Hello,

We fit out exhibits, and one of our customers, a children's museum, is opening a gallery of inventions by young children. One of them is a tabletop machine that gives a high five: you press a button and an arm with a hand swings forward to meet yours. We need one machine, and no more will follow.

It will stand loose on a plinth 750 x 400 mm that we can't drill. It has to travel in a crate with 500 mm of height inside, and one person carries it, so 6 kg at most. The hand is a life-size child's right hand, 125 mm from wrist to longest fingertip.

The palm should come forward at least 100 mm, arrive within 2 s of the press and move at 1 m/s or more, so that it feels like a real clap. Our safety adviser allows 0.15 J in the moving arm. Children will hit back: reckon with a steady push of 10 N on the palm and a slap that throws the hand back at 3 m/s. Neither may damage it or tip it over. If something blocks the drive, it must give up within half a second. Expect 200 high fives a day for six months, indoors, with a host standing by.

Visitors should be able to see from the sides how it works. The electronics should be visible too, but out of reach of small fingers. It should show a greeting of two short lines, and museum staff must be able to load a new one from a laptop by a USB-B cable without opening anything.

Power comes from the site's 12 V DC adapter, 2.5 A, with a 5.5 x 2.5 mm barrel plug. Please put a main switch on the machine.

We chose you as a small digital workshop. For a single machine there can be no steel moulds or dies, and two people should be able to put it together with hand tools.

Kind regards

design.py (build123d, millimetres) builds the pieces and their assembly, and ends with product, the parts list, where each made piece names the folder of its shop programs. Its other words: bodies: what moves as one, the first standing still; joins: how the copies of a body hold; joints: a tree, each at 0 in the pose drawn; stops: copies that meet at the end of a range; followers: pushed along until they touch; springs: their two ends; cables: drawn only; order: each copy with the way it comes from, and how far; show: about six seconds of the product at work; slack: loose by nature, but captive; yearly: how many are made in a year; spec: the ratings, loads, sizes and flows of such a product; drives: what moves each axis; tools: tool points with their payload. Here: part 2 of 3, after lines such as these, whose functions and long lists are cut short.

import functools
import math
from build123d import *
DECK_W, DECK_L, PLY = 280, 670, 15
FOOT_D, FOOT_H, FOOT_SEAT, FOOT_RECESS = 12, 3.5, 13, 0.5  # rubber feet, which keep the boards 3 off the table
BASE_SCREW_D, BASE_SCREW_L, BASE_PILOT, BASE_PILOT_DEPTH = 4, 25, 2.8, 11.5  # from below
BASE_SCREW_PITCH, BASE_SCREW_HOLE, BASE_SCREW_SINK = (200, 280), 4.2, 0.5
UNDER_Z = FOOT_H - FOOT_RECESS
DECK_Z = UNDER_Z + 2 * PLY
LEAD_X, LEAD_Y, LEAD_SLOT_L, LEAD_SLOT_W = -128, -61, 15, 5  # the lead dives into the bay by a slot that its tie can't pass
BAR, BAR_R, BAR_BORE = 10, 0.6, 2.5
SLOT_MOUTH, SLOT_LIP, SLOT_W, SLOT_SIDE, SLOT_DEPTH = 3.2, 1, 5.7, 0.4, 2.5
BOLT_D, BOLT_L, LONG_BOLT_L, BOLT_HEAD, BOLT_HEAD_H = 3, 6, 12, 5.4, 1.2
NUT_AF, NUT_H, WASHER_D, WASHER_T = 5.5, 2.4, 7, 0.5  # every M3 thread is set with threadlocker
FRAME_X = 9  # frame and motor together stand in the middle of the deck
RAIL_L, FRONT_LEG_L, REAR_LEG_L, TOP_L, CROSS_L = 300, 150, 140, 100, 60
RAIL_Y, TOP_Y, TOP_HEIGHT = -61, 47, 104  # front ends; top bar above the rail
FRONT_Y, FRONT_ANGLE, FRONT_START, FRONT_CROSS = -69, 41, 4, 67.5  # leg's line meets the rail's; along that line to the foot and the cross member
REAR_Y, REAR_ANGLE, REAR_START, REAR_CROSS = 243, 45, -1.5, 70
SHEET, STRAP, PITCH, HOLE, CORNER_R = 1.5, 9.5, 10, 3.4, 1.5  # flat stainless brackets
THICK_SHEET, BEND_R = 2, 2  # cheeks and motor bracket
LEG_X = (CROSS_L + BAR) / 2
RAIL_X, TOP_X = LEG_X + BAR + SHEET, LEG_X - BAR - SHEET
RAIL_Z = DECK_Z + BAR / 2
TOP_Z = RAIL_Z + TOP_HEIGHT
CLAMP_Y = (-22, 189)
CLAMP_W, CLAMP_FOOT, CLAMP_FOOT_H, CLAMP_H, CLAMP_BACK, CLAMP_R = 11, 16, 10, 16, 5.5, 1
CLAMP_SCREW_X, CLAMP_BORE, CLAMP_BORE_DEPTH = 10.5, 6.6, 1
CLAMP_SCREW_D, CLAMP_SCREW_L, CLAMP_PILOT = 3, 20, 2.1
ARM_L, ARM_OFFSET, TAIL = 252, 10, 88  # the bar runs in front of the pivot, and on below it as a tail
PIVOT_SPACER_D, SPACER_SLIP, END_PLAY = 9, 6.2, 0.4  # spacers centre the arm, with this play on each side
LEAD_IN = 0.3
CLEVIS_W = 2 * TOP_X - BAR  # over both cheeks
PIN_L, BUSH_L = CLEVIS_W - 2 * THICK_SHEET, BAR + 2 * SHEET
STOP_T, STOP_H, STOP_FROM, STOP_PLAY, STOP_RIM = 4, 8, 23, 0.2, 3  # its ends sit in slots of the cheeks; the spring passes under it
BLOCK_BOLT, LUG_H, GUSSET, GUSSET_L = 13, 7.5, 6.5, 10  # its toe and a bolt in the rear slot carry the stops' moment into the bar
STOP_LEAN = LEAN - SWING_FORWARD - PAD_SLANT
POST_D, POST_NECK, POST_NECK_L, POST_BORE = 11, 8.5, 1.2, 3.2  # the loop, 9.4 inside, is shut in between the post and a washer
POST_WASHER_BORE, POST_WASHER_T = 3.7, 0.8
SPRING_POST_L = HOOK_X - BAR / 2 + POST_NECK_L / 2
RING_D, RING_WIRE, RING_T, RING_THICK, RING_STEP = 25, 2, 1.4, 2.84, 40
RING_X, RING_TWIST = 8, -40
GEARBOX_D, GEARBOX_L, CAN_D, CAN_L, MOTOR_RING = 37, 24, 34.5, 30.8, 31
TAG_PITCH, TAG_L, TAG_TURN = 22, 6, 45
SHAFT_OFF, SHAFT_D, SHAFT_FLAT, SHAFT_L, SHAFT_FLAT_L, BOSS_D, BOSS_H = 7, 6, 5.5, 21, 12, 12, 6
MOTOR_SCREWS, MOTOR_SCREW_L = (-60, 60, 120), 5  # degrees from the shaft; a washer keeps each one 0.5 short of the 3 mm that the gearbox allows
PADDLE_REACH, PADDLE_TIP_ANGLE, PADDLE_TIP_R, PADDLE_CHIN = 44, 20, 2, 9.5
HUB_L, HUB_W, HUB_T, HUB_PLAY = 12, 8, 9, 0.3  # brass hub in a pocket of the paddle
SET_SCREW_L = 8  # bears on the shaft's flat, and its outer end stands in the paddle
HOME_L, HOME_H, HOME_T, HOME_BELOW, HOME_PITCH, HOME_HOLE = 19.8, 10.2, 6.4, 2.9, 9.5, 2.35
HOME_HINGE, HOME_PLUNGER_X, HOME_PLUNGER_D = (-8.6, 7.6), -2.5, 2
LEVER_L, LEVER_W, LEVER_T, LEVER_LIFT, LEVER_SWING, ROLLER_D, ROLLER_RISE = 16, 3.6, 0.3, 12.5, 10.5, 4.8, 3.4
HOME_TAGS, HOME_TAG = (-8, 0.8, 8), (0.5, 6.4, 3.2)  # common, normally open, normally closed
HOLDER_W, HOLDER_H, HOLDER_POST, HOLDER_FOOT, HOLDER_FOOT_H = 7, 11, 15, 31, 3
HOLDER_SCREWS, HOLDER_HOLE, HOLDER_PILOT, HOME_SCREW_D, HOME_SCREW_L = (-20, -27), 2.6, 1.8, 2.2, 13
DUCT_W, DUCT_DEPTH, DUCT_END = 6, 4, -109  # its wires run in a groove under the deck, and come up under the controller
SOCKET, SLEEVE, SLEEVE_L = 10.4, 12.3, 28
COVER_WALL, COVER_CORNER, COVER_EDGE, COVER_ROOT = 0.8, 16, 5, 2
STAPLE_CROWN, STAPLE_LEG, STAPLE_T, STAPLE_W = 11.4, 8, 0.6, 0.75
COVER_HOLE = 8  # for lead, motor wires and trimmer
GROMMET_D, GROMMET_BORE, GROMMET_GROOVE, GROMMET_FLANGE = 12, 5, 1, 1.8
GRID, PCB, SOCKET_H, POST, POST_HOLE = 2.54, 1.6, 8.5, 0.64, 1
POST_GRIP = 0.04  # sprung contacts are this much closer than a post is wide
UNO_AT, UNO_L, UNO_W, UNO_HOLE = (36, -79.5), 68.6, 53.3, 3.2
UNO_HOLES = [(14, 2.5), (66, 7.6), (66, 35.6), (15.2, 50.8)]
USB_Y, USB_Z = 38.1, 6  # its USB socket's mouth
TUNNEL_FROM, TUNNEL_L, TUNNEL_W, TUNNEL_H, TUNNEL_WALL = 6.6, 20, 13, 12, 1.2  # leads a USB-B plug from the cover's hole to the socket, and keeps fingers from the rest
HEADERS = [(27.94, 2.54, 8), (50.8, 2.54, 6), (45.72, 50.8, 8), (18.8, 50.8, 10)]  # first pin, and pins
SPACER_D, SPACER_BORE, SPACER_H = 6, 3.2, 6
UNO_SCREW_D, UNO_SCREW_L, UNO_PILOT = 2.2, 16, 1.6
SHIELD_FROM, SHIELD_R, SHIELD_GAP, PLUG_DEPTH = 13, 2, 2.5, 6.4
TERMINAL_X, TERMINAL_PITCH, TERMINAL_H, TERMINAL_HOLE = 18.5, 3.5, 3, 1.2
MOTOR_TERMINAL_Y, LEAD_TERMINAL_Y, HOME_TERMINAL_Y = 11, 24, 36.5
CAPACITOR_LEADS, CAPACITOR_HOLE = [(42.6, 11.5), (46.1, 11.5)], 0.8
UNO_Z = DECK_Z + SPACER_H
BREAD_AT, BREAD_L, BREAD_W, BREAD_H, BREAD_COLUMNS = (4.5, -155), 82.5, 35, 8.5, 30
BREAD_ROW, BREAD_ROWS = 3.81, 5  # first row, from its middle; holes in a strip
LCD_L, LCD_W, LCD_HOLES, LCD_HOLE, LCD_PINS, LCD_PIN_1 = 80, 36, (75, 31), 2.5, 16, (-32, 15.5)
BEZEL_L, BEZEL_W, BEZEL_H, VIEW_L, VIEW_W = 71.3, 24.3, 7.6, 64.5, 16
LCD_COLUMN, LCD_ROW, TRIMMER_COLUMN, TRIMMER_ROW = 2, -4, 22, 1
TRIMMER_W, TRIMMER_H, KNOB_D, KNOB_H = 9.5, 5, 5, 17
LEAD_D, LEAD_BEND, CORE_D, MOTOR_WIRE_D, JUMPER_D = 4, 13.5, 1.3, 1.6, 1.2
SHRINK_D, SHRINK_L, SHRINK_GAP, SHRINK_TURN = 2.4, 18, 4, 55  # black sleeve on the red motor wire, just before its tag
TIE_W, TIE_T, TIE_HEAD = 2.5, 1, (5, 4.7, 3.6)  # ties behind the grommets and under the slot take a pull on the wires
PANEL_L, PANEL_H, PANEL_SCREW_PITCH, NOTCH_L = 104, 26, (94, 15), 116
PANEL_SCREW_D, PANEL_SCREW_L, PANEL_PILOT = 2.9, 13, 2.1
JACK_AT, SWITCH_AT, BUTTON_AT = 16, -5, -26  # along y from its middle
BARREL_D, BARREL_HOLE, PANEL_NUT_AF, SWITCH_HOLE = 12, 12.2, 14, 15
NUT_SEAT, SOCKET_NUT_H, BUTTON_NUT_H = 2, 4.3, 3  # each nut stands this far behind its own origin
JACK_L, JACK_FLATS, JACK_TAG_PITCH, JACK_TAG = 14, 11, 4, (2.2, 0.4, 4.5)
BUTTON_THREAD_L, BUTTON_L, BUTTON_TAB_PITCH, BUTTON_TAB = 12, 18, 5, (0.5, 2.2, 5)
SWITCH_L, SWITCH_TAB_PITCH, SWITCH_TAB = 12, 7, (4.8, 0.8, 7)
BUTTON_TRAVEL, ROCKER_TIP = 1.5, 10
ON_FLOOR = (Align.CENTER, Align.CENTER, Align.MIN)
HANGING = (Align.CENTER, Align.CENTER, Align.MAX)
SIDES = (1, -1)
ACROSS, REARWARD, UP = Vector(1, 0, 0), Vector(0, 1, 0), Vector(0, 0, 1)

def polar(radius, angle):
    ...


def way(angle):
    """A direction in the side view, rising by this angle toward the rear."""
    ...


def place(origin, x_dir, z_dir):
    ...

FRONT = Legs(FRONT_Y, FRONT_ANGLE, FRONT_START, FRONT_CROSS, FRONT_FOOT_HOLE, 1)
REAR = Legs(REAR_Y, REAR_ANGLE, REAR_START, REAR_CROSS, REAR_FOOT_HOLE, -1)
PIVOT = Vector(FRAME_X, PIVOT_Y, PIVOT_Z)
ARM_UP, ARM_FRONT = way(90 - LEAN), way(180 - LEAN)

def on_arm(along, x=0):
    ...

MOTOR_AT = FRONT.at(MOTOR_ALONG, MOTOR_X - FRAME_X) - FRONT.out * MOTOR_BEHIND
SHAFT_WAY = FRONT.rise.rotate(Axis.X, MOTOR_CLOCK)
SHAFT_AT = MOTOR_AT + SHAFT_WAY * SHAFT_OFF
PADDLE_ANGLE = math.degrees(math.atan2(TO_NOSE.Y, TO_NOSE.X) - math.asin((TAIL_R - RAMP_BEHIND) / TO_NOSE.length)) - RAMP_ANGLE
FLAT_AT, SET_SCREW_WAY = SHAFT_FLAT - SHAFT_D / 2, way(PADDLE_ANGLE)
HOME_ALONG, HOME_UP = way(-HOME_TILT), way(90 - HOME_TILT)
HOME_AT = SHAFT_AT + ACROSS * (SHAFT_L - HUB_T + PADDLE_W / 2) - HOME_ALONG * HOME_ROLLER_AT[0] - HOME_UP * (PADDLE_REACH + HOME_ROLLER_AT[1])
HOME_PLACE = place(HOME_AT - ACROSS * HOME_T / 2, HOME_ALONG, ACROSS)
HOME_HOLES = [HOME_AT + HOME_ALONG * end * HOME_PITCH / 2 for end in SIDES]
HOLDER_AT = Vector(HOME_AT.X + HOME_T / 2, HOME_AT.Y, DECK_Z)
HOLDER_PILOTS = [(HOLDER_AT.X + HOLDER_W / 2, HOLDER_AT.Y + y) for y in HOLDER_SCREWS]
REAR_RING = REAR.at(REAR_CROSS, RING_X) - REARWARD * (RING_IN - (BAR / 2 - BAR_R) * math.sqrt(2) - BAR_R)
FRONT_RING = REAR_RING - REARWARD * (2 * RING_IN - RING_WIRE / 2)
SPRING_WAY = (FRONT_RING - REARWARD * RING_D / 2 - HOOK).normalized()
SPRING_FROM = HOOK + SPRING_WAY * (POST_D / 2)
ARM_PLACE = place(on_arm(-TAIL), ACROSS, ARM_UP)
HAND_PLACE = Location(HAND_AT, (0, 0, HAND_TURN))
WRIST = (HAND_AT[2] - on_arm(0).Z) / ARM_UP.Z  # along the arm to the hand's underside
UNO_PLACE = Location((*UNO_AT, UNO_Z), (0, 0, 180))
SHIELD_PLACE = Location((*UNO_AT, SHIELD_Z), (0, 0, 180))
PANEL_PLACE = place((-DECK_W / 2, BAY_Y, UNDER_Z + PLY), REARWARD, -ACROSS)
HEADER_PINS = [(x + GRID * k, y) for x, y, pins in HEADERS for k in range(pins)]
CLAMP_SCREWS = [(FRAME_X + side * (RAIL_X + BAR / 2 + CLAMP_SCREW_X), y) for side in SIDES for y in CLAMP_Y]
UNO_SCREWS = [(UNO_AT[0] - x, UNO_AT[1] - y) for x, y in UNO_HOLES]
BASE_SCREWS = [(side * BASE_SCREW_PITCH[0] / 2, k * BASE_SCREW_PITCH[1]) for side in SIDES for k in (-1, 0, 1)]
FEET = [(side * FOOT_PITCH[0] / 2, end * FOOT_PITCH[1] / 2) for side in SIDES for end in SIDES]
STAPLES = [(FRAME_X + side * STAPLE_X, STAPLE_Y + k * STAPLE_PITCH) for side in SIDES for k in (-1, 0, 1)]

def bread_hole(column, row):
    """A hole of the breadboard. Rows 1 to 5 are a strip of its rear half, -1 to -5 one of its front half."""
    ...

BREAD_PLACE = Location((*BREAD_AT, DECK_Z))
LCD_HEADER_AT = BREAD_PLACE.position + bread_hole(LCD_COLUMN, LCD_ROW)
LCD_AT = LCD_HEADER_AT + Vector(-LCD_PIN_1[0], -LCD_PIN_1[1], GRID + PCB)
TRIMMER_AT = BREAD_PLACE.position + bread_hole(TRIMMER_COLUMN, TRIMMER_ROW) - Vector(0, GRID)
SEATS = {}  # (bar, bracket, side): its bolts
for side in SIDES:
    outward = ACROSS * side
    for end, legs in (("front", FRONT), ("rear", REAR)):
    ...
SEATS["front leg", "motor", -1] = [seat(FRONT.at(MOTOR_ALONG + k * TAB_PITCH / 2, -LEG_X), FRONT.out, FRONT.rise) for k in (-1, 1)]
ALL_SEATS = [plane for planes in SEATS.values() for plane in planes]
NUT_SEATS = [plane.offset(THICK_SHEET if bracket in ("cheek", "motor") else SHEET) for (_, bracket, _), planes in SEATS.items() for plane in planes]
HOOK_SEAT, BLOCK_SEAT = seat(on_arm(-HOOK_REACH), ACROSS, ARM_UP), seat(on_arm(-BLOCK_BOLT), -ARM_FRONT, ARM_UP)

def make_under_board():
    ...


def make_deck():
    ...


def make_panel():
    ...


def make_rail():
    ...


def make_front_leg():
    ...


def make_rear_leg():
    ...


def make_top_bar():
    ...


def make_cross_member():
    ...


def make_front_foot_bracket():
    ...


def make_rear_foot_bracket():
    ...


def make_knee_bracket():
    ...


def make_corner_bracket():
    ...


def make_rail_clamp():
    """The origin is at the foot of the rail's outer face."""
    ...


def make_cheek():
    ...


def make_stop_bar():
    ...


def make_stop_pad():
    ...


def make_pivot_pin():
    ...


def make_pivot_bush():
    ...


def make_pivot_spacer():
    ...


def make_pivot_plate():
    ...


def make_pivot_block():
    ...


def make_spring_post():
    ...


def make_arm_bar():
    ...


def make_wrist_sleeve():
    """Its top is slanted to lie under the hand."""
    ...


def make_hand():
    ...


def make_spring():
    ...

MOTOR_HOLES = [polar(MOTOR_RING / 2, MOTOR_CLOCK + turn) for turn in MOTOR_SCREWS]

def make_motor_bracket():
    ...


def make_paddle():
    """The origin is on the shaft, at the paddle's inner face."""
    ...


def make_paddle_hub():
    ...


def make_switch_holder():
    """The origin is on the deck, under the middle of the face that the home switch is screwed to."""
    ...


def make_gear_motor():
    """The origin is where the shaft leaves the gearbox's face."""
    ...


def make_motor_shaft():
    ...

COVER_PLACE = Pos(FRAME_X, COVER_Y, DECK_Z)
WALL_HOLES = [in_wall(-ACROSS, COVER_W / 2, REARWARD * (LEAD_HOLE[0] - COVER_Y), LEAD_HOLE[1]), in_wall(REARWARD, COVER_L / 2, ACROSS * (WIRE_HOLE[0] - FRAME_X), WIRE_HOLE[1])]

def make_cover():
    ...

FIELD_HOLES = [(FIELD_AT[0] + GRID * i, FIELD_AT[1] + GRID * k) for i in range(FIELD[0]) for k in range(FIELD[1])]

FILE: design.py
MOTOR_POLES, LEAD_POLES, HOME_POLES = ([(TERMINAL_X, y + TERMINAL_PITCH * ((poles - 1) / 2 - k)) for k in range(poles)]
                                       for y, poles in ((MOTOR_TERMINAL_Y, 2), (LEAD_TERMINAL_Y, 4), (HOME_TERMINAL_Y, 2)))


def make_motor_shield():
    with BuildPart() as shield:
        with BuildSketch():
            with Locations((SHIELD_FROM, 0)):
                RectangleRounded(UNO_L - SHIELD_FROM, UNO_W, SHIELD_R, align=Align.MIN)
            with Locations(*HEADER_PINS, *FIELD_HOLES):
                Circle(POST_HOLE / 2, mode=Mode.SUBTRACT)
            with Locations(*MOTOR_POLES, *LEAD_POLES, *HOME_POLES):
                Circle(TERMINAL_HOLE / 2, mode=Mode.SUBTRACT)
            with Locations(*CAPACITOR_LEADS):
                Circle(CAPACITOR_HOLE / 2, mode=Mode.SUBTRACT)
        extrude(amount=PCB)
    return shield.part


def make_usb_tunnel():
    """The origin is on the deck, under the USB socket's mouth; x runs to the cover's wall."""
    middle = SPACER_H + PCB + USB_Z
    with BuildPart() as tunnel:
        Box(TUNNEL_L, TUNNEL_W + 2 * TUNNEL_WALL, middle + TUNNEL_H / 2 + TUNNEL_WALL, align=(Align.MIN, Align.CENTER, Align.MIN))
        with Locations((TUNNEL_L / 2, 0, middle)):
            Box(2 * TUNNEL_L, TUNNEL_W, TUNNEL_H, mode=Mode.SUBTRACT)
    return tunnel.part


# ---------------------------------------------------------------- bought parts

def make_slot_bolt(length=BOLT_L):
    """The head's shoulders bear under the slot's lips, at z = 0."""
    with BuildPart() as bolt:
        Box(BOLT_HEAD, BOLT_HEAD, BOLT_HEAD_H, align=HANGING)
        chamfer(bolt.edges().group_by(Axis.Z)[0], BOLT_HEAD_H - SLOT_SIDE)
        Cylinder(BOLT_D / 2, length, align=ON_FLOOR)
        chamfer(bolt.edges().group_by(Axis.Z)[-1], LEAD_IN)
    return bolt.part


def make_nut():
    corner = NUT_AF / math.sqrt(3)
    with BuildPart() as nut:
        with BuildSketch():
            RegularPolygon(corner, 6, rotation=30)
        extrude(amount=NUT_H)
        with BuildSketch(Plane.XZ):
            Polygon((0, 0), (NUT_AF / 2, 0), (corner + 0.1, 0.4), (corner + 0.1, NUT_H - 0.4), (NUT_AF / 2, NUT_H), (0, NUT_H), align=None)
        revolve(axis=Axis.Z, mode=Mode.INTERSECT)
        Hole(BOLT_D / 2)
    return nut.part


def make_tube(outside, bore, length):
    with BuildPart() as tube:
        Cylinder(outside / 2, length, align=ON_FLOOR)
        Hole(bore / 2)
    return tube.part


def make_wood_screw(d, length):
    with BuildPart() as screw:
        with BuildSketch(Plane.XZ):
            Polygon((0, 0), (0, -length), (0.1, -length), (d / 2, 1.2 * d - length), (d / 2, -d / 2), (d, 0), align=None)
        revolve(axis=Axis.Z)
        for turn in (0, 90):
            Box(d, d / 5, d / 2, rotation=(0, 0, turn), mode=Mode.SUBTRACT)
    return screw.part


def make_tapping_screw(d, length):
    head_r, head_h = 0.95 * d, 0.8 * d
    with BuildPart() as screw:
        Cylinder(head_r, head_h, align=ON_FLOOR)
        fillet(screw.edges().group_by(Axis.Z)[-1], head_h / 2)
        with BuildSketch(Plane.XZ):
            Polygon((0, 0), (0, -length), (0.1 * d, -length), (d / 2, 0.8 * d - length), (d / 2, 0), align=None)
        revolve(axis=Axis.Z)
        with Locations((0, 0, head_h)):
            for turn in (0, 90):
                Box(d, d / 5, head_h, rotation=(0, 0, turn), mode=Mode.SUBTRACT)
    return screw.part


def make_motor_screw():
    with BuildPart() as screw:
        with BuildSketch(Plane.XZ):
            with BuildLine():
                Polyline((2.85, 0.25), (2.85, 0), (BOLT_D / 2, 0), (BOLT_D / 2, -MOTOR_SCREW_L), (0, -MOTOR_SCREW_L), (0, 1.65), (1.2, 1.65))
                RadiusArc((1.2, 1.65), (2.85, 0.25), 3.2)
            make_face()
        revolve(axis=Axis.Z)
        with BuildSketch(Plane.XY.offset(1.65)):
            RegularPolygon(1, 6, major_radius=False)
        extrude(amount=-1.1, mode=Mode.SUBTRACT)
    return screw.part


def make_set_screw():
    with BuildPart() as screw:
        Cylinder(BOLT_D / 2, SET_SCREW_L, align=HANGING)
        chamfer(screw.edges().group_by(Axis.Z)[0], LEAD_IN)
        with BuildSketch():
            RegularPolygon(0.75, 6, major_radius=False)
        extrude(amount=-1.5, mode=Mode.SUBTRACT)
    return screw.part


def make_home_switch():
    """The origin is on one flank, between its two holes; y points to the lever."""
    top = HOME_H - HOME_BELOW
    with BuildPart() as case:
        with Locations((0, top - HOME_H / 2)):
            Box(HOME_L, HOME_H, HOME_T, align=ON_FLOOR)
        chamfer(case.edges().filter_by(Axis.Z), 0.4)
        with GridLocations(HOME_PITCH, 0, 2, 1):
            Hole(HOME_HOLE / 2)
        with Locations((HOME_PLUNGER_X, top - 1.4, HOME_T / 2)):
            Box(HOME_PLUNGER_D + 0.9, 2.8, HOME_PLUNGER_D + 0.1, mode=Mode.SUBTRACT)  # the plunger's guide
        with Locations((*HOME_HINGE, HOME_T / 2)):
            Cylinder(0.65, LEVER_W + 0.2, mode=Mode.SUBTRACT)  # groove for the lever's hinge
        with BuildSketch(Plane.XY.offset(HOME_T - 1.2)):
            with Locations((0, top - HOME_H / 2)):
                Rectangle(HOME_L, HOME_H)
                Rectangle(HOME_L - 0.4, HOME_H - 0.4, mode=Mode.SUBTRACT)
        extrude(amount=0.15, mode=Mode.SUBTRACT)  # joint of case and cover
    return case.part


def make_home_lever():
    head, foot = HOME_HINGE[1] + (HOME_PLUNGER_X - HOME_HINGE[0]) * math.tan(math.radians(LEVER_LIFT)) - 0.1, HOME_H - HOME_BELOW - 1
    with BuildPart() as lever:
        with Locations(Location((*HOME_HINGE, HOME_T / 2), (0, 0, LEVER_LIFT))):
            Cylinder(0.6, LEVER_W)  # rolled end, the hinge
            Box(LEVER_L, LEVER_T, LEVER_W, align=(Align.MIN, Align.CENTER, Align.CENTER))
            with Locations(*[(LEVER_L, ROLLER_RISE / 2 + LEVER_T, side * (LEVER_W - LEVER_T) / 2) for side in SIDES]):
                Box(2, ROLLER_RISE + 3 * LEVER_T, LEVER_T)  # ears
            with Locations((LEVER_L, ROLLER_RISE)):
                Cylinder(ROLLER_D / 2, LEVER_W - 2 * LEVER_T)
                Cylinder(0.6, LEVER_W + 0.4)
        with Locations(Location((HOME_PLUNGER_X, (head + foot) / 2, HOME_T / 2), (90, 0, 0))):
            Cylinder(HOME_PLUNGER_D / 2, head - foot)  # the plunger, which follows the lever
    return lever.part


def make_home_terminals():
    with BuildPart() as tags:
        with Locations(*[(x, -HOME_BELOW, HOME_T / 2) for x in HOME_TAGS]):
            Box(*HOME_TAG, align=(Align.CENTER, Align.MAX, Align.CENTER))
            with Locations(Location((0, 2.2 - HOME_TAG[1], 0), (0, 90, 0))):
                Cylinder(0.8, 2, mode=Mode.SUBTRACT)
    return tags.part


def make_grommet():
    """The wall's outer face lies on z = 0."""
    with BuildPart() as grommet:
        with Locations((0, 0, GROMMET_FLANGE / 2), (0, 0, -GROMMET_GROOVE - GROMMET_FLANGE / 2)):
            Cylinder(GROMMET_D / 2, GROMMET_FLANGE)
        fillet(grommet.edges().filter_by(GeomType.CIRCLE), 0.4 * GROMMET_FLANGE)
        Cylinder(COVER_HOLE / 2, GROMMET_GROOVE, align=HANGING)
        Hole(GROMMET_BORE / 2)
    return grommet.part


def make_tie(bundle):
    """Drawn tight round a bundle along z, with its tail cut off."""
    r, (length, width, height) = bundle / 2, TIE_HEAD
    with BuildPart() as tie:
        with BuildSketch():
            Circle(r + TIE_T)
            Rectangle(r + TIE_T, r + TIE_T, align=Align.MIN)
            Circle(r, mode=Mode.SUBTRACT)
            Rectangle(r, r, align=Align.MIN, mode=Mode.SUBTRACT)
        extrude(amount=TIE_W / 2, both=True)
        with Locations((r + TIE_T / 2, r + height / 2)):
            Box(length, height, width)
    return tie.part


def make_foot():
    with BuildPart() as foot:
        Cone(FOOT_D / 2 - 0.9, FOOT_D / 2, FOOT_H, align=HANGING)
    return foot.part


def make_staple():
    middle, tip = (STAPLE_CROWN - STAPLE_T) / 2, STAPLE_T - STAPLE_LEG
    top = (Align.CENTER, Align.MAX)
    with BuildPart() as staple:
        with BuildSketch(Plane.XZ):
            with Locations((0, STAPLE_T)):
                RectangleRounded(STAPLE_CROWN, 2 * STAPLE_LEG, 1.2 * STAPLE_T, align=top)
            RectangleRounded(STAPLE_CROWN - 2 * STAPLE_T, 3 * STAPLE_LEG, 0.4 * STAPLE_T, align=top, mode=Mode.SUBTRACT)
            with Locations((0, tip + STAPLE_T)):
                Rectangle(2 * STAPLE_CROWN, 3 * STAPLE_LEG, align=top, mode=Mode.SUBTRACT)  # ends the legs
            for x in (-middle, middle):
                Polygon((x - STAPLE_T / 2, tip + STAPLE_T), (x, tip), (x + STAPLE_T / 2, tip + STAPLE_T), align=None)  # chisel point
        extrude(amount=STAPLE_W / 2, both=True)
    return staple.part


def make_key_ring():
    """Two flat turns about z; the wire steps from one to the other at +x."""
    mean, rise = (RING_D - RING_WIRE) / 2, RING_THICK - RING_T
    with BuildPart() as ring:
        for turn, start in ((0, RING_STEP / 2 + 2), (1, RING_STEP / 2)):
            with BuildSketch(Plane.XZ.rotated((0, 0, start))):
                with Locations((mean, RING_T / 2 + turn * rise)):
                    RectangleRounded(RING_WIRE, RING_T, 0.3 * RING_T)
            revolve(axis=Axis.Z, revolution_arc=358 - RING_STEP)
        for k in range(7):
            with BuildSketch(Plane.XZ.rotated((0, 0, (k / 6 - 0.5) * RING_STEP))):
                with Locations((mean, RING_T / 2 + (k / 6) ** 2 * (3 - k / 3) * rise)):
                    RectangleRounded(RING_WIRE, RING_T, 0.3 * RING_T)
        loft()
    return ring.part


def make_controller_board():
    with BuildPart() as board:
        with BuildSketch():
            Polygon((0, 0), (66, 0), (66, 2.5), (UNO_L, 5.1), (UNO_L, 37.9), (66, 40.4), (66, 51.8), (64.5, UNO_W), (0, UNO_W), align=None)
            with Locations(*UNO_HOLES):
                Circle(UNO_HOLE / 2, mode=Mode.SUBTRACT)
        extrude(amount=PCB)
    return board.part


def make_controller_sockets():
    """The Uno's black parts: four rows of sockets, the power socket and the processor."""
    with BuildPart() as sockets:
        for x, y, pins in HEADERS:
            with Locations((x + GRID * (pins - 1) / 2, y, PCB)):
                Box(GRID * pins, GRID, SOCKET_H, align=ON_FLOOR)
        with Locations(*[(x, y, PCB + SOCKET_H) for x, y in HEADER_PINS]):
            Box(POST - POST_GRIP, POST, PLUG_DEPTH, align=HANGING, mode=Mode.SUBTRACT)
        with Locations((4.9, 7.7, PCB)):
            Box(13.4, 9, 11, align=ON_FLOOR)
        with Locations(Location((-1.8, 7.7, PCB + 6.5), (0, 90, 0))):
            Cylinder(3.2, 18, mode=Mode.SUBTRACT)
        with Locations((46, 16.5, PCB)):
            Box(35.5, 9, 7, align=ON_FLOOR)
    return sockets.part


def make_controller_usb():
    with BuildPart() as usb:
        with Locations((1.8, USB_Y, PCB)):
            Box(16.2, 12, 11, align=ON_FLOOR)
        with Locations((-6.3, USB_Y, PCB + USB_Z)):
            Box(17, 8.5, 7.8, mode=Mode.SUBTRACT)
    return usb.part


def make_stacking_header(pins):
    """Stands on the shield, its first pin at the origin."""
    with BuildPart() as header:
        with Locations((GRID * (pins - 1) / 2, 0)):
            Box(GRID * pins, GRID, SOCKET_H, align=ON_FLOOR)
        with Locations(*[(GRID * k, 0) for k in range(pins)]):
            Box(POST, POST, PCB + SHIELD_GAP + PLUG_DEPTH, align=HANGING)
            with Locations((0, 0, SOCKET_H)):
                Box(JUMPER_D, JUMPER_D, PLUG_DEPTH, align=HANGING, mode=Mode.SUBTRACT)
    return header.part


def make_breadboard():
    holes = [bread_hole(column, row) for column in range(BREAD_COLUMNS) for row in range(-BREAD_ROWS, BREAD_ROWS + 1) if row]
    with BuildPart() as board:
        Box(BREAD_L, BREAD_W, BREAD_H, align=ON_FLOOR)
        with Locations((0, 0, BREAD_H)):
            Box(BREAD_L, 3, 2, align=HANGING, mode=Mode.SUBTRACT)
        with Locations(*holes):
            Box(POST - POST_GRIP, POST, PLUG_DEPTH, align=HANGING, mode=Mode.SUBTRACT)
    return board.part


def make_display_header():
    with BuildPart() as header:
        with Locations((GRID * (LCD_PINS - 1) / 2, 0)):
            Box(GRID * LCD_PINS, GRID, GRID, align=ON_FLOOR)
        with Locations(*[(GRID * k, 0, -6) for k in range(LCD_PINS)]):
            Box(POST, POST, 11.5, align=ON_FLOOR)
    return header.part


def make_display_board():
    with BuildPart() as board:
        Box(LCD_L, LCD_W, PCB, align=HANGING)
        with GridLocations(*LCD_HOLES, 2, 2):
            Hole(LCD_HOLE / 2)
        with Locations(*[(LCD_PIN_1[0] + GRID * k, LCD_PIN_1[1]) for k in range(LCD_PINS)]):
            Hole(POST_HOLE / 2)
    return board.part


def make_display_bezel():
    with BuildPart() as bezel:
        Box(BEZEL_L, BEZEL_W, BEZEL_H, align=ON_FLOOR)
        Box(BEZEL_L - 1, BEZEL_W - 1, BEZEL_H - 0.5, align=ON_FLOOR, mode=Mode.SUBTRACT)
        Box(VIEW_L, VIEW_W, BEZEL_H, align=ON_FLOOR, mode=Mode.SUBTRACT)
    return bezel.part


def make_display_screen():
    with BuildPart() as screen:
        Box(BEZEL_L - 1, BEZEL_W - 1, BEZEL_H - 0.5, align=ON_FLOOR)
        with Locations((0, 0, BEZEL_H - 0.5)):
            with GridLocations(3.55, 5.95, 16, 2):
                Box(2.95, 5.55, 0.2)  # fields of dots
    return screen.part


def make_display_light():
    with BuildPart() as light:
        with BuildSketch():
            Polygon((BEZEL_L / 2, -9), (LCD_L / 2, -5), (LCD_L / 2, 5), (BEZEL_L / 2, 9), align=None)
        extrude(amount=3.5)
    return light.part


def make_trimmer():
    with BuildPart() as trimmer:
        Box(TRIMMER_W, TRIMMER_W, TRIMMER_H, align=ON_FLOOR)
        with Locations((-GRID, GRID), (0, GRID), (GRID, GRID)):
            Box(POST, POST, 5, align=HANGING)
    return trimmer.part


def make_trimmer_knob():
    with BuildPart() as knob:
        with Locations((0, 0, TRIMMER_H)):
            Cylinder(TRIMMER_W / 2, 3, align=ON_FLOOR)
            Cylinder(KNOB_D / 2, KNOB_H, align=ON_FLOOR)
        with Locations((0, 0, TRIMMER_H + KNOB_H)):
            Box(KNOB_D, 0.8, 3, mode=Mode.SUBTRACT)
    return knob.part


def make_panel_nut(height, turn):
    with BuildPart() as nut:
        with BuildSketch(Plane.XY.offset(-NUT_SEAT)):
            RegularPolygon(PANEL_NUT_AF / 2, 6, major_radius=False, rotation=turn)
            Circle(BARREL_D / 2 + 0.02, mode=Mode.SUBTRACT)
        extrude(amount=-height)
    return nut.part


def make_supply_socket():
    with BuildPart() as socket:
        Cylinder(BARREL_D / 2, JACK_L, align=HANGING)
        Box(BARREL_D, JACK_FLATS, 2 * JACK_L, mode=Mode.INTERSECT)  # two flats keep it from turning
        Cylinder(6.9, 2, align=ON_FLOOR)
        chamfer(socket.edges().group_by(Axis.Z)[-1], 0.5)
        with Locations((0, 0, -8)):
            Cylinder(3.15, 10, align=ON_FLOOR, mode=Mode.SUBTRACT)  # for a 5.5 x 2.5 barrel plug
    return socket.part


def make_socket_contacts():
    with BuildPart() as contacts:
        with Locations((0, 0, -8)):
            Cylinder(1.225, 9, align=ON_FLOOR)
        fillet(contacts.edges().group_by(Axis.Z)[-1], 0.7)
        with Locations(*[(0, k * JACK_TAG_PITCH, -JACK_L) for k in (-1, 0, 1)]):  # tags of sleeve, pin and switch
            Box(*JACK_TAG, align=HANGING)
            with Locations(Location((0, 0, -2.9), (90, 0, 0))):
                Cylinder(0.6, 2, mode=Mode.SUBTRACT)
    return contacts.part


def make_button_body():
    with BuildPart() as body:
        Cylinder(7, 1.5, align=ON_FLOOR)
        chamfer(body.edges().sort_by(Axis.Z)[-1], 0.8)
        Cylinder(BARREL_D / 2, BUTTON_THREAD_L, align=HANGING)
        Cylinder(BARREL_D / 2 - 1, BUTTON_L, align=HANGING)
        with Locations(*[(side * BUTTON_TAB_PITCH / 2, 0, -BUTTON_L) for side in SIDES]):
            Box(*BUTTON_TAB, align=HANGING)
        with Locations((0, 0, -1 - BUTTON_TRAVEL)):
            Cylinder(4.6, 9, align=ON_FLOOR, mode=Mode.SUBTRACT)
    return body.part


def make_button():
    with BuildPart() as button:
        with Locations((0, 0, -1)):
            Cylinder(4.5, 4.5, align=ON_FLOOR)
        fillet(button.edges().sort_by(Axis.Z)[-1], 0.25)
    return button.part


def make_switch_body():
    r = SWITCH_HOLE / 2 - 0.15
    with BuildPart() as body:
        Cylinder(9, 1.8, align=ON_FLOOR)
        fillet(body.edges().group_by(Axis.Z)[-1], 0.9)
        Cylinder(r, SWITCH_L, align=HANGING)
        with BuildSketch(Plane.XZ):
            Polygon((r - 1, -SHEET), (r - 1, -11), (r - 0.2, -11), (r + 0.5, -SHEET - 0.5), (r + 0.5, -SHEET), align=None)
            mirror(about=Plane.YZ)
        extrude(amount=2.5, both=True)  # sprung wings, as they sit behind the panel
        Sphere(6.3, mode=Mode.SUBTRACT)
        with Locations(*[(0, side * SWITCH_TAB_PITCH / 2, -SWITCH_L) for side in SIDES]):
            Box(*SWITCH_TAB, align=HANGING)
    return body.part


def make_switch_rocker():
    r = 6.1
    with BuildPart() as rocker:
        Sphere(r)
        with Locations(Location((0, 0, 0), (ROCKER_TIP, 0, 0))):
            with Locations((0, 0, -r / 2)):
                Box(3 * r, 3 * r, r, align=HANGING, mode=Mode.SUBTRACT)
            for side, align in ((1, Align.MIN), (-1, Align.MAX)):
                with Locations(Location((0, 0, 1.6), (side * ROCKER_TIP, 0, 0))):
                    Box(3 * r, 3 * r, 2 * r, align=(Align.CENTER, align, Align.MIN), mode=Mode.SUBTRACT)
    return rocker.part


# ---------------------------------------------------------------- assembly

def laid(middle, x_dir, y_dir):
    """The place of a bracket by a point of its middle plane."""
    normal = x_dir.cross(y_dir).normalized()
    return place(middle - normal * (SHEET / 2), x_dir, normal)


def foot_place(legs, side):
    return laid(legs.at(0, side * (LEG_X + RAIL_X) / 2), (legs.rise + legs.inward).normalized(), legs.rise - legs.inward)


def on_panel(along):
    return PANEL_PLACE * Pos(along, 0, SHEET)


MOTOR_PLACE = place(SHAFT_AT, SHAFT_WAY.cross(ACROSS), ACROSS)
BRACKET_PLACE = place(MOTOR_AT, FRONT.rise, ACROSS)
SHAFT_PLACE = place(SHAFT_AT, way(PADDLE_ANGLE), ACROSS)
PADDLE_PLACE = SHAFT_PLACE * Pos(0, 0, SHAFT_L - HUB_T)
SET_SCREW_PLACE = place(SHAFT_AT + ACROSS * (SHAFT_L - HUB_T / 2), ACROSS, SET_SCREW_WAY)
STOP_PLANE = Plane(origin=PIVOT + way(270 - STOP_LEAN) * STOP_FROM, x_dir=-ACROSS, z_dir=way(180 - STOP_LEAN))  # the stop bar's middle; z to the front
MOTOR_TAGS = [(MOTOR_PLACE * Pos(polar(side * TAG_PITCH / 2, TAG_TURN) - Vector(0, SHAFT_OFF, GEARBOX_L + CAN_L + TAG_L))).position for side in SIDES]
SHRINK_WAY = polar(1, SHRINK_TURN)
SHRINK_AT = MOTOR_TAGS[0] - SHRINK_WAY * (SHRINK_L + SHRINK_GAP)
LEAD_GROMMET, WIRE_GROMMET = (Plane(COVER_PLACE * plane.location) for plane in WALL_HOLES)
TIE_BEHIND = GROMMET_GROOVE + GROMMET_FLANGE + TIE_HEAD[1] / 2
DIVE = Vector(LEAD_X + LEAD_BEND - 4.5, LEAD_Y, DECK_Z + LEAD_D - LEAD_BEND)  # the middle of the lead's turn through the deck

if __name__ == "__main__":
    rail, front_leg, rear_leg, top_bar, cross_member = make_rail(), make_front_leg(), make_rear_leg(), make_top_bar(), make_cross_member()
    front_foot, rear_foot, knee, corner = make_front_foot_bracket(), make_rear_foot_bracket(), make_knee_bracket(), make_corner_bracket()
    clamp, pivot_plate, pivot_spacer, ring, foot, staple = make_rail_clamp(), make_pivot_plate(), make_pivot_spacer(), make_key_ring(), make_foot(), make_staple()
    bolt, long_bolt, nut, motor_screw = make_slot_bolt(), make_slot_bolt(LONG_BOLT_L), make_nut(), make_motor_screw()
    cheek, stop_pad, home_screw = make_cheek(), make_stop_pad(), make_tapping_screw(HOME_SCREW_D, HOME_SCREW_L)
    washer, spacer, header_8 = make_tube(WASHER_D, 3.2, WASHER_T), make_tube(SPACER_D, SPACER_BORE, SPACER_H), make_stacking_header(8)
    base_screw, clamp_screw = make_wood_screw(BASE_SCREW_D, BASE_SCREW_L), make_wood_screw(CLAMP_SCREW_D, CLAMP_SCREW_L)
    panel_screw, uno_screw = make_tapping_screw(PANEL_SCREW_D, PANEL_SCREW_L), make_tapping_screw(UNO_SCREW_D, UNO_SCREW_L)
    grommet, lead_tie = make_grommet(), make_tie(LEAD_D)
    assembly = Compound(children=[
        Pos(0, 0, UNDER_Z) * make_under_board(),  # Under board-1
        Pos(0, 0, UNDER_Z + PLY) * make_deck(),  # Deck-1
        *[Location((x, y, UNDER_Z + BASE_SCREW_SINK), (180, 0, 0)) * base_screw for x, y in BASE_SCREWS],  # Base screw
        *[Pos(x, y, FOOT_H) * foot for x, y in FEET],  # Foot
        PANEL_PLACE * make_panel(),  # Panel-1
        *[on_panel(0) * at * panel_screw for at in GridLocations(*PANEL_SCREW_PITCH, 2, 2)],  # Panel screw
        on_panel(JACK_AT) * make_supply_socket(),  # Supply socket-1
        on_panel(JACK_AT) * make_socket_contacts(),  # Socket contacts-1
        on_panel(JACK_AT) * Pos(0, 0, NUT_SEAT - SHEET) * make_panel_nut(SOCKET_NUT_H, 30),  # Socket nut-1
        on_panel(SWITCH_AT) * make_switch_body(),  # Main switch-1
        on_panel(SWITCH_AT) * make_switch_rocker(),  # Rocker-1
        on_panel(BUTTON_AT) * make_button_body(),  # Button body-1
        on_panel(BUTTON_AT) * make_button(),  # Start button-1
        on_panel(BUTTON_AT) * Pos(0, 0, NUT_SEAT - SHEET) * make_panel_nut(BUTTON_NUT_H, 0),  # Button nut-1
        *[place((FRAME_X + side * RAIL_X, RAIL_Y, RAIL_Z), ACROSS, REARWARD) * rail for side in SIDES],  # Rail
        *[place(FRONT.at(FRONT_START, side * LEG_X), ACROSS, FRONT.rise) * front_leg for side in SIDES],  # Front leg
        *[place(REAR.at(REAR_START, side * LEG_X), ACROSS, REAR.rise) * rear_leg for side in SIDES],  # Rear leg
        *[place((FRAME_X + side * TOP_X, TOP_Y, TOP_Z), ACROSS, REARWARD) * top_bar for side in SIDES],  # Top bar
        *[place(legs.at(legs.cross, -CROSS_L / 2), legs.rise, ACROSS) * cross_member for legs in (FRONT, REAR)],  # Cross member
        *[foot_place(FRONT, side) * front_foot for side in SIDES],  # Front foot bracket
        *[foot_place(REAR, side) * rear_foot for side in SIDES],  # Rear foot bracket
        *[laid(legs.at(legs.knee, side * (LEG_X + TOP_X) / 2), -legs.rise, -legs.out) * knee for legs in (FRONT, REAR) for side in SIDES],  # Knee bracket
        *[laid(legs.at(legs.cross, side * LEG_X) + legs.out * (BAR + SHEET) / 2, ACROSS * -side, -legs.rise) * corner for legs in (FRONT, REAR) for side in SIDES],  # Corner bracket
        *[plane.offset(-SLOT_LIP).location * bolt for plane in ALL_SEATS],  # Slot bolt
        *[plane.location * nut for plane in NUT_SEATS],  # Nut
        *[place((FRAME_X + side * (RAIL_X + BAR / 2), y, DECK_Z), ACROSS * side, UP) * clamp for side in SIDES for y in CLAMP_Y],  # Rail clamp
        *[Pos(x, y, DECK_Z + CLAMP_FOOT_H - CLAMP_BORE_DEPTH) * clamp_screw for x, y in CLAMP_SCREWS],  # Clamp screw
        *[place(PIVOT + ACROSS * (side * (CLEVIS_W - THICK_SHEET) - THICK_SHEET) / 2, REARWARD, ACROSS) * cheek for side in SIDES],  # Cheek
        STOP_PLANE.offset(-STOP_T / 2).location * make_stop_bar(),  # Stop bar-1
        *[STOP_PLANE.location * Rot(0, turn, 0) * Pos(0, 0, STOP_T / 2) * stop_pad for turn in (0, 180)],  # Stop pad
        place(PIVOT, REARWARD, ACROSS) * make_pivot_pin(),  # Pivot pin-1
        *[place(PIVOT + ACROSS * side * CLEVIS_W / 2, REARWARD, ACROSS * side) * washer for side in SIDES],  # Washer
        *[place(PIVOT + ACROSS * side * (CLEVIS_W / 2 + WASHER_T), REARWARD, ACROSS * side) * nut for side in SIDES],  # Pin nut
        ARM_PLACE * make_arm_bar(),  # Arm bar-1
        *[laid(PIVOT + ACROSS * side * (BAR + SHEET) / 2, ARM_UP, ARM_FRONT) * pivot_plate for side in SIDES],  # Pivot plate
        place(PIVOT, ARM_UP, ACROSS) * make_pivot_block(),  # Pivot block-1
        place(PIVOT, REARWARD, ACROSS) * make_pivot_bush(),  # Pivot bush-1
        BLOCK_SEAT.offset(-SLOT_LIP).location * long_bolt,  # Block bolt-1
        BLOCK_SEAT.offset(LUG_H).location * nut,  # Block nut-1
        *[place(PIVOT + ACROSS * side * (BUSH_L + END_PLAY) / 2, REARWARD, ACROSS * side) * pivot_spacer for side in SIDES],  # Pivot spacer
        place(on_arm(WRIST - SLEEVE_L), ACROSS, ARM_UP) * make_wrist_sleeve(),  # Wrist sleeve-1
        HAND_PLACE * make_hand(),  # Hand-1
        HOOK_SEAT.offset(-SLOT_LIP).location * long_bolt,  # Hook bolt-1
        HOOK_SEAT.location * make_spring_post(),  # Spring post-1
        HOOK_SEAT.offset(SPRING_POST_L).location * make_tube(POST_D, POST_WASHER_BORE, POST_WASHER_T),  # Hook washer-1
        HOOK_SEAT.offset(SPRING_POST_L + POST_WASHER_T).location * nut,  # Hook nut-1

        place(SPRING_FROM, SPRING_WAY.cross(UP), SPRING_WAY) * make_spring(),  # Spring-1
        place(REAR_RING, -UP, ACROSS) * Pos(0, 0, -RING_THICK / 2) * ring,  # Key ring-1
        place(FRONT_RING, UP.rotate(Axis.Y, RING_TWIST), ACROSS.rotate(Axis.Y, RING_TWIST)) * Pos(0, 0, -RING_THICK / 2) * ring,  # Key ring-2
        BRACKET_PLACE * make_motor_bracket(),  # Motor bracket-1
        MOTOR_PLACE * make_gear_motor(),  # Gear motor-1
        SHAFT_PLACE * Rot(0, 0, -90) * make_motor_shaft(),  # Motor shaft-1
        *[BRACKET_PLACE * Pos(at.X, at.Y, THICK_SHEET) * washer for at in MOTOR_HOLES],  # Motor washer
        *[BRACKET_PLACE * Pos(at.X, at.Y, THICK_SHEET + WASHER_T) * motor_screw for at in MOTOR_HOLES],  # Motor screw
        PADDLE_PLACE * make_paddle(),  # Paddle-1
        PADDLE_PLACE * make_paddle_hub(),  # Paddle hub-1
        SET_SCREW_PLACE * Pos(0, 0, FLAT_AT + SET_SCREW_L) * make_set_screw(),  # Set screw-1
        Pos(HOLDER_AT) * make_switch_holder(),  # Switch holder-1
        *[Pos(x, y, DECK_Z + HOLDER_FOOT_H) * home_screw for x, y in HOLDER_PILOTS],  # Holder screw
        HOME_PLACE * make_home_switch(),  # Home switch-1
        HOME_PLACE * make_home_lever(),  # Home lever-1
        HOME_PLACE * make_home_terminals(),  # Home terminals-1
        *[place(at - ACROSS * HOME_T / 2, UP, -ACROSS) * home_screw for at in HOME_HOLES],  # Switch screw
        *[Pos(x, y, DECK_Z) * spacer for x, y in UNO_SCREWS],  # Spacer
        UNO_PLACE * make_controller_board(),  # Controller board-1
        UNO_PLACE * make_controller_sockets(),  # Controller sockets-1
        UNO_PLACE * make_controller_usb(),  # Controller USB-1
        Pos(UNO_AT[0] + TUNNEL_FROM, UNO_AT[1] - USB_Y, DECK_Z) * make_usb_tunnel(),  # USB tunnel-1
        *[Pos(x, y, UNO_Z + PCB) * uno_screw for x, y in UNO_SCREWS],  # Controller screw
        SHIELD_PLACE * make_motor_shield(),  # Motor shield-1
        *[SHIELD_PLACE * Pos(x, y, PCB) * make_stacking_header(6) for x, y, pins in HEADERS if pins == 6],  # Header of 6
        *[SHIELD_PLACE * Pos(x, y, PCB) * header_8 for x, y, pins in HEADERS if pins == 8],  # Header of 8
        *[SHIELD_PLACE * Pos(x, y, PCB) * make_stacking_header(10) for x, y, pins in HEADERS if pins == 10],  # Header of 10
        BREAD_PLACE * make_breadboard(),  # Breadboard-1
        Pos(LCD_HEADER_AT) * make_display_header(),  # Display header-1
        Pos(LCD_AT) * make_display_board(),  # Display board-1
        Pos(LCD_AT) * make_display_bezel(),  # Display bezel-1
        Pos(LCD_AT) * make_display_screen(),  # Display screen-1
        Pos(LCD_AT) * make_display_light(),  # Display light-1
        Pos(TRIMMER_AT) * make_trimmer(),  # Trimmer-1
        Pos(TRIMMER_AT) * make_trimmer_knob(),  # Trimmer knob-1
        COVER_PLACE * make_cover(),  # Cover-1
        *[plane.location * grommet for plane in (LEAD_GROMMET, WIRE_GROMMET)],  # Grommet
        *[at * lead_tie for at in (Pos(DIVE - ACROSS * LEAD_BEND), LEAD_GROMMET.offset(-TIE_BEHIND).location * Rot(0, 0, 180))],  # Lead tie
        WIRE_GROMMET.offset(-TIE_BEHIND).location * make_tie(2 * MOTOR_WIRE_D),  # Wire tie-1
        place(SHRINK_AT, UP, SHRINK_WAY) * make_tube(SHRINK_D, MOTOR_WIRE_D, SHRINK_L),  # Wire sleeve-1
        *[Location((x, y, DECK_Z + COVER_WALL), (0, 0, 90)) * staple for x, y in STAPLES],  # Staple
    ])

# ---------------------------------------------------------------- product


def copies(name, *numbers):
    return [f"{name}-{k}" for k in numbers]


def all_of(name, count):
    return copies(name, *range(1, count + 1))


def xyz(vector):
    return [round(v, 3) for v in vector]


def put(names, come_from=None, travel=None, **words):
    step = {"put": [names] if isinstance(names, str) else names, **words}
    return step if come_from is None else {**step, "from": xyz(come_from), "travel": travel}


def on_seats(name, *keys):
    """The slot bolts or the nuts of these seats."""
    return [f"{name}-{ALL_SEATS.index(plane) + 1}" for key in keys for plane in SEATS[key]]


def slid_in(heading, travel, *keys):
    """Bolts go into their slots from the bar's end, one after the other."""
    return [put(name, heading, travel) for name in on_seats("Slot bolt", *keys)]


def tightened(*keys):
    return [put(on_seats("Nut", key), SEATS[key][0].z_dir, BOLT_L - SLOT_LIP - SHEET + 0.3) for key in keys]


def group(name, steps, come_from, travel):
    return [{"group": name, "steps": steps}, put(f"@{name}", come_from, travel)]


def side_frame(k, side):
    """Top bar, cheek, legs and rail of one side, built by itself so that a driver reaches the nuts that face inward."""
    outward = ACROSS * side
    steps = [put(f"Top bar-{k}"), *slid_in(REARWARD, TOP_L, ("top bar", "front knee", side), ("top bar", "cheek", side), ("top bar", "rear knee", side)),
             put(f"Cheek-{k}", -outward, 10), *tightened(("top bar", "cheek", side))]
    for end, legs, number in (("front", FRONT, k), ("rear", REAR, k + 2)):
        leg, title = f"{end} leg", end.title()
        keys = [key for bracket in ("foot", "corner", "motor", "knee") if (key := (leg, bracket, side)) in SEATS]
        aside = [put(f"{title} leg-{k}"), *slid_in(legs.rise, FRONT_LEG_L, *keys),
                 put(f"Knee bracket-{number}", -outward, 10), put(f"{title} foot bracket-{k}", outward, 10), *tightened((leg, "knee", side), (leg, "foot", side))]
        steps += group(f"{leg} {k}", aside, outward, 10) + tightened(("top bar", f"{end} knee", side))
    keys = [("rail", f"{end} foot", side) for end in ("front", "rear")]
    aside = [put(f"Rail-{k}"), *slid_in(-REARWARD, 50, keys[0])[::-1], *slid_in(REARWARD, 50, keys[1])[::-1]]
    return steps + group(f"rail {k}", aside, outward, 10) + tightened(*keys)


def arm_order():
    steps = [put("Arm bar-1"), put("Hook bolt-1", -ARM_UP, 15), put("Block bolt-1", -ARM_UP, TAIL),
             *group("pivot block", [put("Pivot block-1"), put("Pivot bush-1", ACROSS, BUSH_L)], -ARM_FRONT, LONG_BOLT_L), put("Block nut-1", -ARM_FRONT, 6)]
    for k, side in enumerate(SIDES, 1):
        steps += [*slid_in(ARM_UP, ARM_L, ("arm", "plate", side)), put(f"Pivot plate-{k}", ACROSS * side, 10), *tightened(("arm", "plate", side))]
    return steps + [put("Spring post-1", ACROSS, LONG_BOLT_L), put("Wrist sleeve-1", ARM_UP, 60), put("Hand-1", ARM_UP, 30)]


def frame_order():
    """Drive, pin, stop bar and arm go onto the far side frame, and the near one closes them in."""
    steps = [*side_frame(2, -1), put("Motor bracket-1", FRONT.out, 60), *tightened(("front leg", "motor", -1)), put(["Gear motor-1", "Motor shaft-1"], -ACROSS, 50),
             put(all_of("Motor washer", 3), ACROSS, 3), put(all_of("Motor screw", 3), ACROSS, 7),
             *group("paddle", [put("Paddle-1"), put("Paddle hub-1", -ACROSS, HUB_T + 1)], ACROSS, HUB_T + 2), put("Set screw-1", SET_SCREW_WAY, PADDLE_REACH / 2),
             put("Pivot pin-1", ACROSS, 10), put("Washer-2", -ACROSS, 8), put("Pin nut-2", -ACROSS, 8),
             *group("stop bar", [put("Stop bar-1"), put("Stop pad-1", STOP_PLANE.z_dir, 5), put("Stop pad-2", -STOP_PLANE.z_dir, 5)], ACROSS, 5),
             put("Pivot spacer-2", ACROSS, CLEVIS_W + 5), *group("arm", arm_order(), ACROSS, CLEVIS_W), put("Pivot spacer-1", ACROSS, 20),
             *group("near side", side_frame(1, 1), ACROSS, 10), put("Washer-1", ACROSS, 8), put("Pin nut-1", ACROSS, 8)]
    for k, (end, legs) in enumerate((("front", FRONT), ("rear", REAR))):
        keys = [(f"{end} cross", "corner", side) for side in SIDES]
        rings = [put("Key ring-1", ACROSS, CROSS_L)] if legs is REAR else []
        bolts = [step for side, key in zip(SIDES, keys) for step in slid_in(ACROSS * side, 2 * PITCH, key)]
        steps += group(f"{end} cross member", [put(f"Cross member-{k + 1}"), *rings, *bolts], legs.out, 15)
        steps += [put(copies("Corner bracket", 2 * k + 1, 2 * k + 2), legs.out, 10), *tightened(*keys, *[(f"{end} leg", "corner", side) for side in SIDES])]
    return steps + [put("Key ring-2", in_place="wound"), put("Spring-1", ACROSS, 20), put("Hook washer-1", ACROSS, 6), put("Hook nut-1", ACROSS, 6)]


HEADER_COPIES = ["Header of 6-1", *all_of("Header of 8", 2), "Header of 10-1"]
CONTROLLER = ["Controller board-1", "Controller sockets-1", "Controller USB-1"]
DISPLAY = ["Display board-1", "Display bezel-1", "Display screen-1", "Display light-1"]
HOME_SWITCH = ["Home switch-1", "Home lever-1", "Home terminals-1"]
ARM_COPIES = ["Arm bar-1", "Wrist sleeve-1", "Hand-1", "Hook bolt-1", "Spring post-1", "Hook washer-1", "Hook nut-1",
              "Pivot block-1", "Pivot bush-1", "Block bolt-1", "Block nut-1", *all_of("Pivot plate", 2),
              *[name for kind in ("Slot bolt", "Nut") for name in on_seats(kind, *[("arm", "plate", side) for side in SIDES])]]
ORDER = [
    put("Under board-1"), put("Deck-1", UP, 20), put(all_of("Base screw", 6), -UP, 30), put(all_of("Foot", 4), -UP, 6), put("Lead tie-1", in_place="tied"),
    *group("panel", [put("Panel-1"), put(["Supply socket-1", "Socket contacts-1"], -ACROSS, 25), put("Socket nut-1", ACROSS, 20), put(["Main switch-1", "Rocker-1"], -ACROSS, 25),
                     put(["Button body-1", "Start button-1"], -ACROSS, 28), put("Button nut-1", ACROSS, 25)], -ACROSS, 30),
    put(all_of("Panel screw", 4), -ACROSS, 15),
    *group("home switch", [put("Switch holder-1"), put(HOME_SWITCH, -ACROSS, 5), put(all_of("Switch screw", 2), -ACROSS, 15)], UP, 15), put(all_of("Holder screw", 2), UP, 15),
    # The frame is slid along under its clamps until the paddle's tip trips the home switch
    *group("frame", frame_order(), UP, 30), put(all_of("Rail clamp", 4), UP, 10), put(all_of("Clamp screw", 4), UP, 25),
    put(all_of("Spacer", 4), UP, 10), put(CONTROLLER, UP, 20), put(all_of("Controller screw", 4), UP, 20), put("USB tunnel-1", UP, 25),
    *group("shield", [put("Motor shield-1"), *[put(name, UP, 15) for name in HEADER_COPIES]], UP, 20),
    put("Breadboard-1", UP, 20), *group("display", [put("Display header-1"), put(DISPLAY, UP, 10)], UP, 15), put(["Trimmer-1", "Trimmer knob-1"], UP, 15),
    put("Wire sleeve-1", -SHRINK_WAY, SHRINK_L),
    put(["Lead tie-2", "Wire tie-1"], in_place="tied"),  # lead and wires are first threaded through the cover's grommets, and it slides down along them
    *group("cover", [put("Cover-1"), put("Grommet-1", LEAD_GROMMET.z_dir, 6), put("Grommet-2", WIRE_GROMMET.z_dir, 6)], UP, 50), put(all_of("Staple", 6), UP, 12),
]


def thread(male, d, pitch, start, end):
    return {"male": male, "d": d, "pitch": pitch, "from": list(start), "to": list(end)}


def made(folder, material, finish, **words):
    return {"folder": folder, "material": material, "finish": finish, **words}


def bought(name, material, finish, grams, **words):
    return {"bought": name, "material": material, "finish": finish, "grams": grams, **words}


def knot(point, heading=None):
    """A point on a cable; with a heading where it must run straight."""
    return Vector(point), heading


def cable(d, colour, *points):
    knots = [p if isinstance(p[0], Vector) else knot(p) for p in points]
    places = [at for at, _ in knots]
    headings = [heading or (places[k + 1] - at).normalized() + (at - places[k - 1]).normalized() for k, (at, heading) in enumerate(knots)]
    return {"d": d, "finish": f"{colour} plastic", "through": [["frame", xyz(at), xyz(heading.normalized())] for at, heading in zip(places, headings)]}


def through(grommet, aside, sense):
    """A straight run through a tie and its grommet: outward for sense 1, inward for -1."""
    return [knot(grommet.from_local_coords((aside, 0, z)), grommet.z_dir * sense) for z in (-TIE_BEHIND - TIE_W / 2, GROMMET_FLANGE)[::sense]]


def header_pin(header, pin):
    """A jumper's way up out of a header."""
    x, y, _ = HEADERS[header]
    return [knot((SHIELD_PLACE * Pos(x + GRID * pin, y, PCB + SOCKET_H - depth)).position, UP) for depth in (PLUG_DEPTH, 0)]


def pole(at, heading):
    return knot((SHIELD_PLACE * Pos(*at, PCB + TERMINAL_H)).position, heading)


def plugged(column, row, heading=-UP):
    return knot(BREAD_PLACE.position + bread_hole(column, row), heading)


def lcd_pin(pin, row, heading=-UP):
    return plugged(LCD_COLUMN + pin - 1, row, heading)


def tag(along, x, y, depth, heading=ACROSS):
    return knot((on_panel(along) * Pos(x, y, -depth)).position, heading)


def jumper(colour, start, end, height, sway=(0, 0)):
    """An arch from one hole to another."""
    top = (start[0] + end[0]) / 2 + Vector(*sway)
    return cable(JUMPER_D, colour, start, knot((top.X, top.Y, DECK_Z + height), Vector(end[0].X - start[0].X, end[0].Y - start[0].Y)), end)


def home_wire(colour, tag_x, at, side):
    """From a tag of the home switch along the duct, up under the controller and round its edge to the shield."""
    start, end = (HOME_PLACE * Pos(tag_x, -HOME_BELOW - HOME_TAG[1], HOME_T / 2)).position, pole(at, -ACROSS)
    x, y, duct, low = HOME_AT.X + side * CORE_D / 2, DUCT_END + side * CORE_D / 2, DECK_Z - PLY + DUCT_DEPTH / 2, DECK_Z + SPACER_H / 2
    return cable(CORE_D, colour, knot(start, -HOME_UP), knot((x, start.Y - 1, duct + 5), -UP), knot((x, start.Y - 6, duct), -REARWARD), knot((x, DUCT_END + DUCT_W, duct), -REARWARD),
                 knot((x, y, duct + DUCT_W), UP), knot((x, y, low - DUCT_W), UP), knot((x + DUCT_W, y, low), ACROSS), knot((UNO_AT[0] + 2, y + 1, low), ACROSS),
                 knot((UNO_AT[0] + 10, y + 2, low + 15), UP), knot(end[0] + Vector(22, 3, 0), Vector(-1, -1, 0)), knot(end[0] + ACROSS * 12, -ACROSS), end)
